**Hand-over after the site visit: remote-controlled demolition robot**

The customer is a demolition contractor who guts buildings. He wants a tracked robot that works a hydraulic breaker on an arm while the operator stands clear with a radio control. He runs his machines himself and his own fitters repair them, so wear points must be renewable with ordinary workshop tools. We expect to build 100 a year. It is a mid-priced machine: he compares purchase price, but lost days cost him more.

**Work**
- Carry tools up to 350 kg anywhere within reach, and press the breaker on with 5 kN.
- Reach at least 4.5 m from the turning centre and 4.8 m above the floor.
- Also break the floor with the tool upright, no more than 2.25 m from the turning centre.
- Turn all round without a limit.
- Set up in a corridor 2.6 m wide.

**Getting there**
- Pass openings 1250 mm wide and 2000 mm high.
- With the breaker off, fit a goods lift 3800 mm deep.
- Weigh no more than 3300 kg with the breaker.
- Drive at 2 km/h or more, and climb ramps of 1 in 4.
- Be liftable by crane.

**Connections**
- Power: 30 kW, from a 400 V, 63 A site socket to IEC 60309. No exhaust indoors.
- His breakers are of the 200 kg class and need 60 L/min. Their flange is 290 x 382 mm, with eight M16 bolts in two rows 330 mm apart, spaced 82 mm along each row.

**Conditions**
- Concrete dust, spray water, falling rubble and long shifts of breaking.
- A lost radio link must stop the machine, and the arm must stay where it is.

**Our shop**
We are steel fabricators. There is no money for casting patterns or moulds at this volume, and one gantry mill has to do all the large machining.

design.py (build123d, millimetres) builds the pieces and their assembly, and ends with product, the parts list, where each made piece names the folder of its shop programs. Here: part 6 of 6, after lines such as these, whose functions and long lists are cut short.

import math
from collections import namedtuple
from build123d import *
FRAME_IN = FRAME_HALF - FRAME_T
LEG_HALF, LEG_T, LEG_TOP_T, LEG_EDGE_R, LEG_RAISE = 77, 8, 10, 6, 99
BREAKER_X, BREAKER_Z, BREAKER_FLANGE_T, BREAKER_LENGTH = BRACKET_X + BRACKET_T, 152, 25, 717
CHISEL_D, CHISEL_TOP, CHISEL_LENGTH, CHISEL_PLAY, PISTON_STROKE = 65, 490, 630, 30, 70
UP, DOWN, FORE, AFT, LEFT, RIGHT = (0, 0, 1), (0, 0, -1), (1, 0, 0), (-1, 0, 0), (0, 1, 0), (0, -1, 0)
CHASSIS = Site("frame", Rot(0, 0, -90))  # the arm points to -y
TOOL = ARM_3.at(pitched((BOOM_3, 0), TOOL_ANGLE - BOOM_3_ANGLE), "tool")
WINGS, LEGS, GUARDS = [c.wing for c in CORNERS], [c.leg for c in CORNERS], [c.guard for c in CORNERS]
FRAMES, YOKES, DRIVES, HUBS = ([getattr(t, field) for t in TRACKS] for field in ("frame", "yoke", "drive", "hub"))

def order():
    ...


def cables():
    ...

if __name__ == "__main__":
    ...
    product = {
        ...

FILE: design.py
        # Rails. 400 V, three phases, 63 A: coupler, mains cable (5 x 16 mm2), gland, main breaker; from there to the contactor and the motor (57 A, 3 x 16 mm2 and its earth wire).
        # The motor starts direct on line with the pump at standby pressure; 400 A for a moment stays under the breaker's 630 A, and the site's socket needs slow 63 A fuses or a breaker of curve D.
        # A 6 A breaker feeds the phase relay and the power supply. Earth: from the mains cable to the post in the box, and on to the motor; straps of 16 mm2 join the box to its lid and to the turret.
        # 24 V, 20 A: power supply to the relay board, on two pins each way. Its fused outputs feed the contactor coil (0.5 A), the lamps (2 A), the cooler fan (5 A), the grease pump (2 A),
        # the controller with the receiver (1 A) and the valves with the safety relay (8 A: four leg solenoids and four sections of the bank at once); 18.5 A in all.
        # Stop: each channel of the safety relay runs through one contact of the tail button and one stop contact of the receiver, which also opens when the radio link is lost.
        # The relay breaks the contactor coil and the valves' supply; the load-holding valves and spring brakes then hold. It stays off, after a power cut too, until the operator
        # presses start while the contactor's mirror contact is closed. The overload contact lies in one channel, and the phase relay's contact in series with the coil.
        # The controller takes the receiver's CAN line, the safety relay's state, the motor's thermistors and the tank sensor, and switches the board's four relays (6 cores).
        # It drives the valve bank by CAN (2 x 1.5 mm2 and a pair), and the eight leg solenoids by a core each and two returns through the swivel's 12-way slip ring. A coaxial lead joins receiver and aerial.
        # Oil, 190 bar or 90 L/min, 28 kW at most: tank, pump, pressure filter, valve bank, two hoses to each cylinder, hydraulic motor and the breaker; back through cooler and return filter.
        # The pump's leak oil goes straight to the tank, and that of the travel and slew motors by the swivel's seventh passage. No axis has an encoder.
        "cables": cables(),
        "order": order(),
        "show": [
            {"move": {"motor rotor": 1440, "cooler fan": 2160, "slew": -35, "boom 1": -25, "boom 2": 45, "boom 3": 45, "tool": 20}, "seconds": 2},
            {"move": {"slew": 20, "boom 1": -40, "boom 2": 36, "boom 3": 8, "tool": -38}, "seconds": 2},
            {"move": {"boom 2": 35.1, "moil point": -CHISEL_PLAY}, "seconds": 0.4},
            *[{"move": {"piston": stroke}, "seconds": 0.15} for _ in range(3) for stroke in (-PISTON_STROKE, 0)],
            {"move": {"slew": 0, "boom 1": 0, "boom 2": 0, "boom 3": 0, "tool": 0, "moil point": 0}, "seconds": 1.5},
            {"move": {**{leg.body: LEG_RAISE for leg in LEGS}, **{hub.body: 360 for hub in HUBS}}, "seconds": 1.5},
        ],
        "spec": {"grams": 3050000,  # 2850 kg with the ballast, and the breaker
                 "volts": 400, "watts": 30000,
                 "loads": [{"on": "Bracket plate-1", "newtons": 5000, "way": TOOL.way(*AFT), "at": TOOL.point(BREAKER_X, BREAKER_Z)},  # the breaker's feed force
                           {"on": "Sprocket-1", "newtons": 21000, "way": CHASSIS.way(*FORE), "at": HUBS[0].point(0, 0, FRAME_IN)}]},  # the chain's pull at peak torque, and its tension
    }
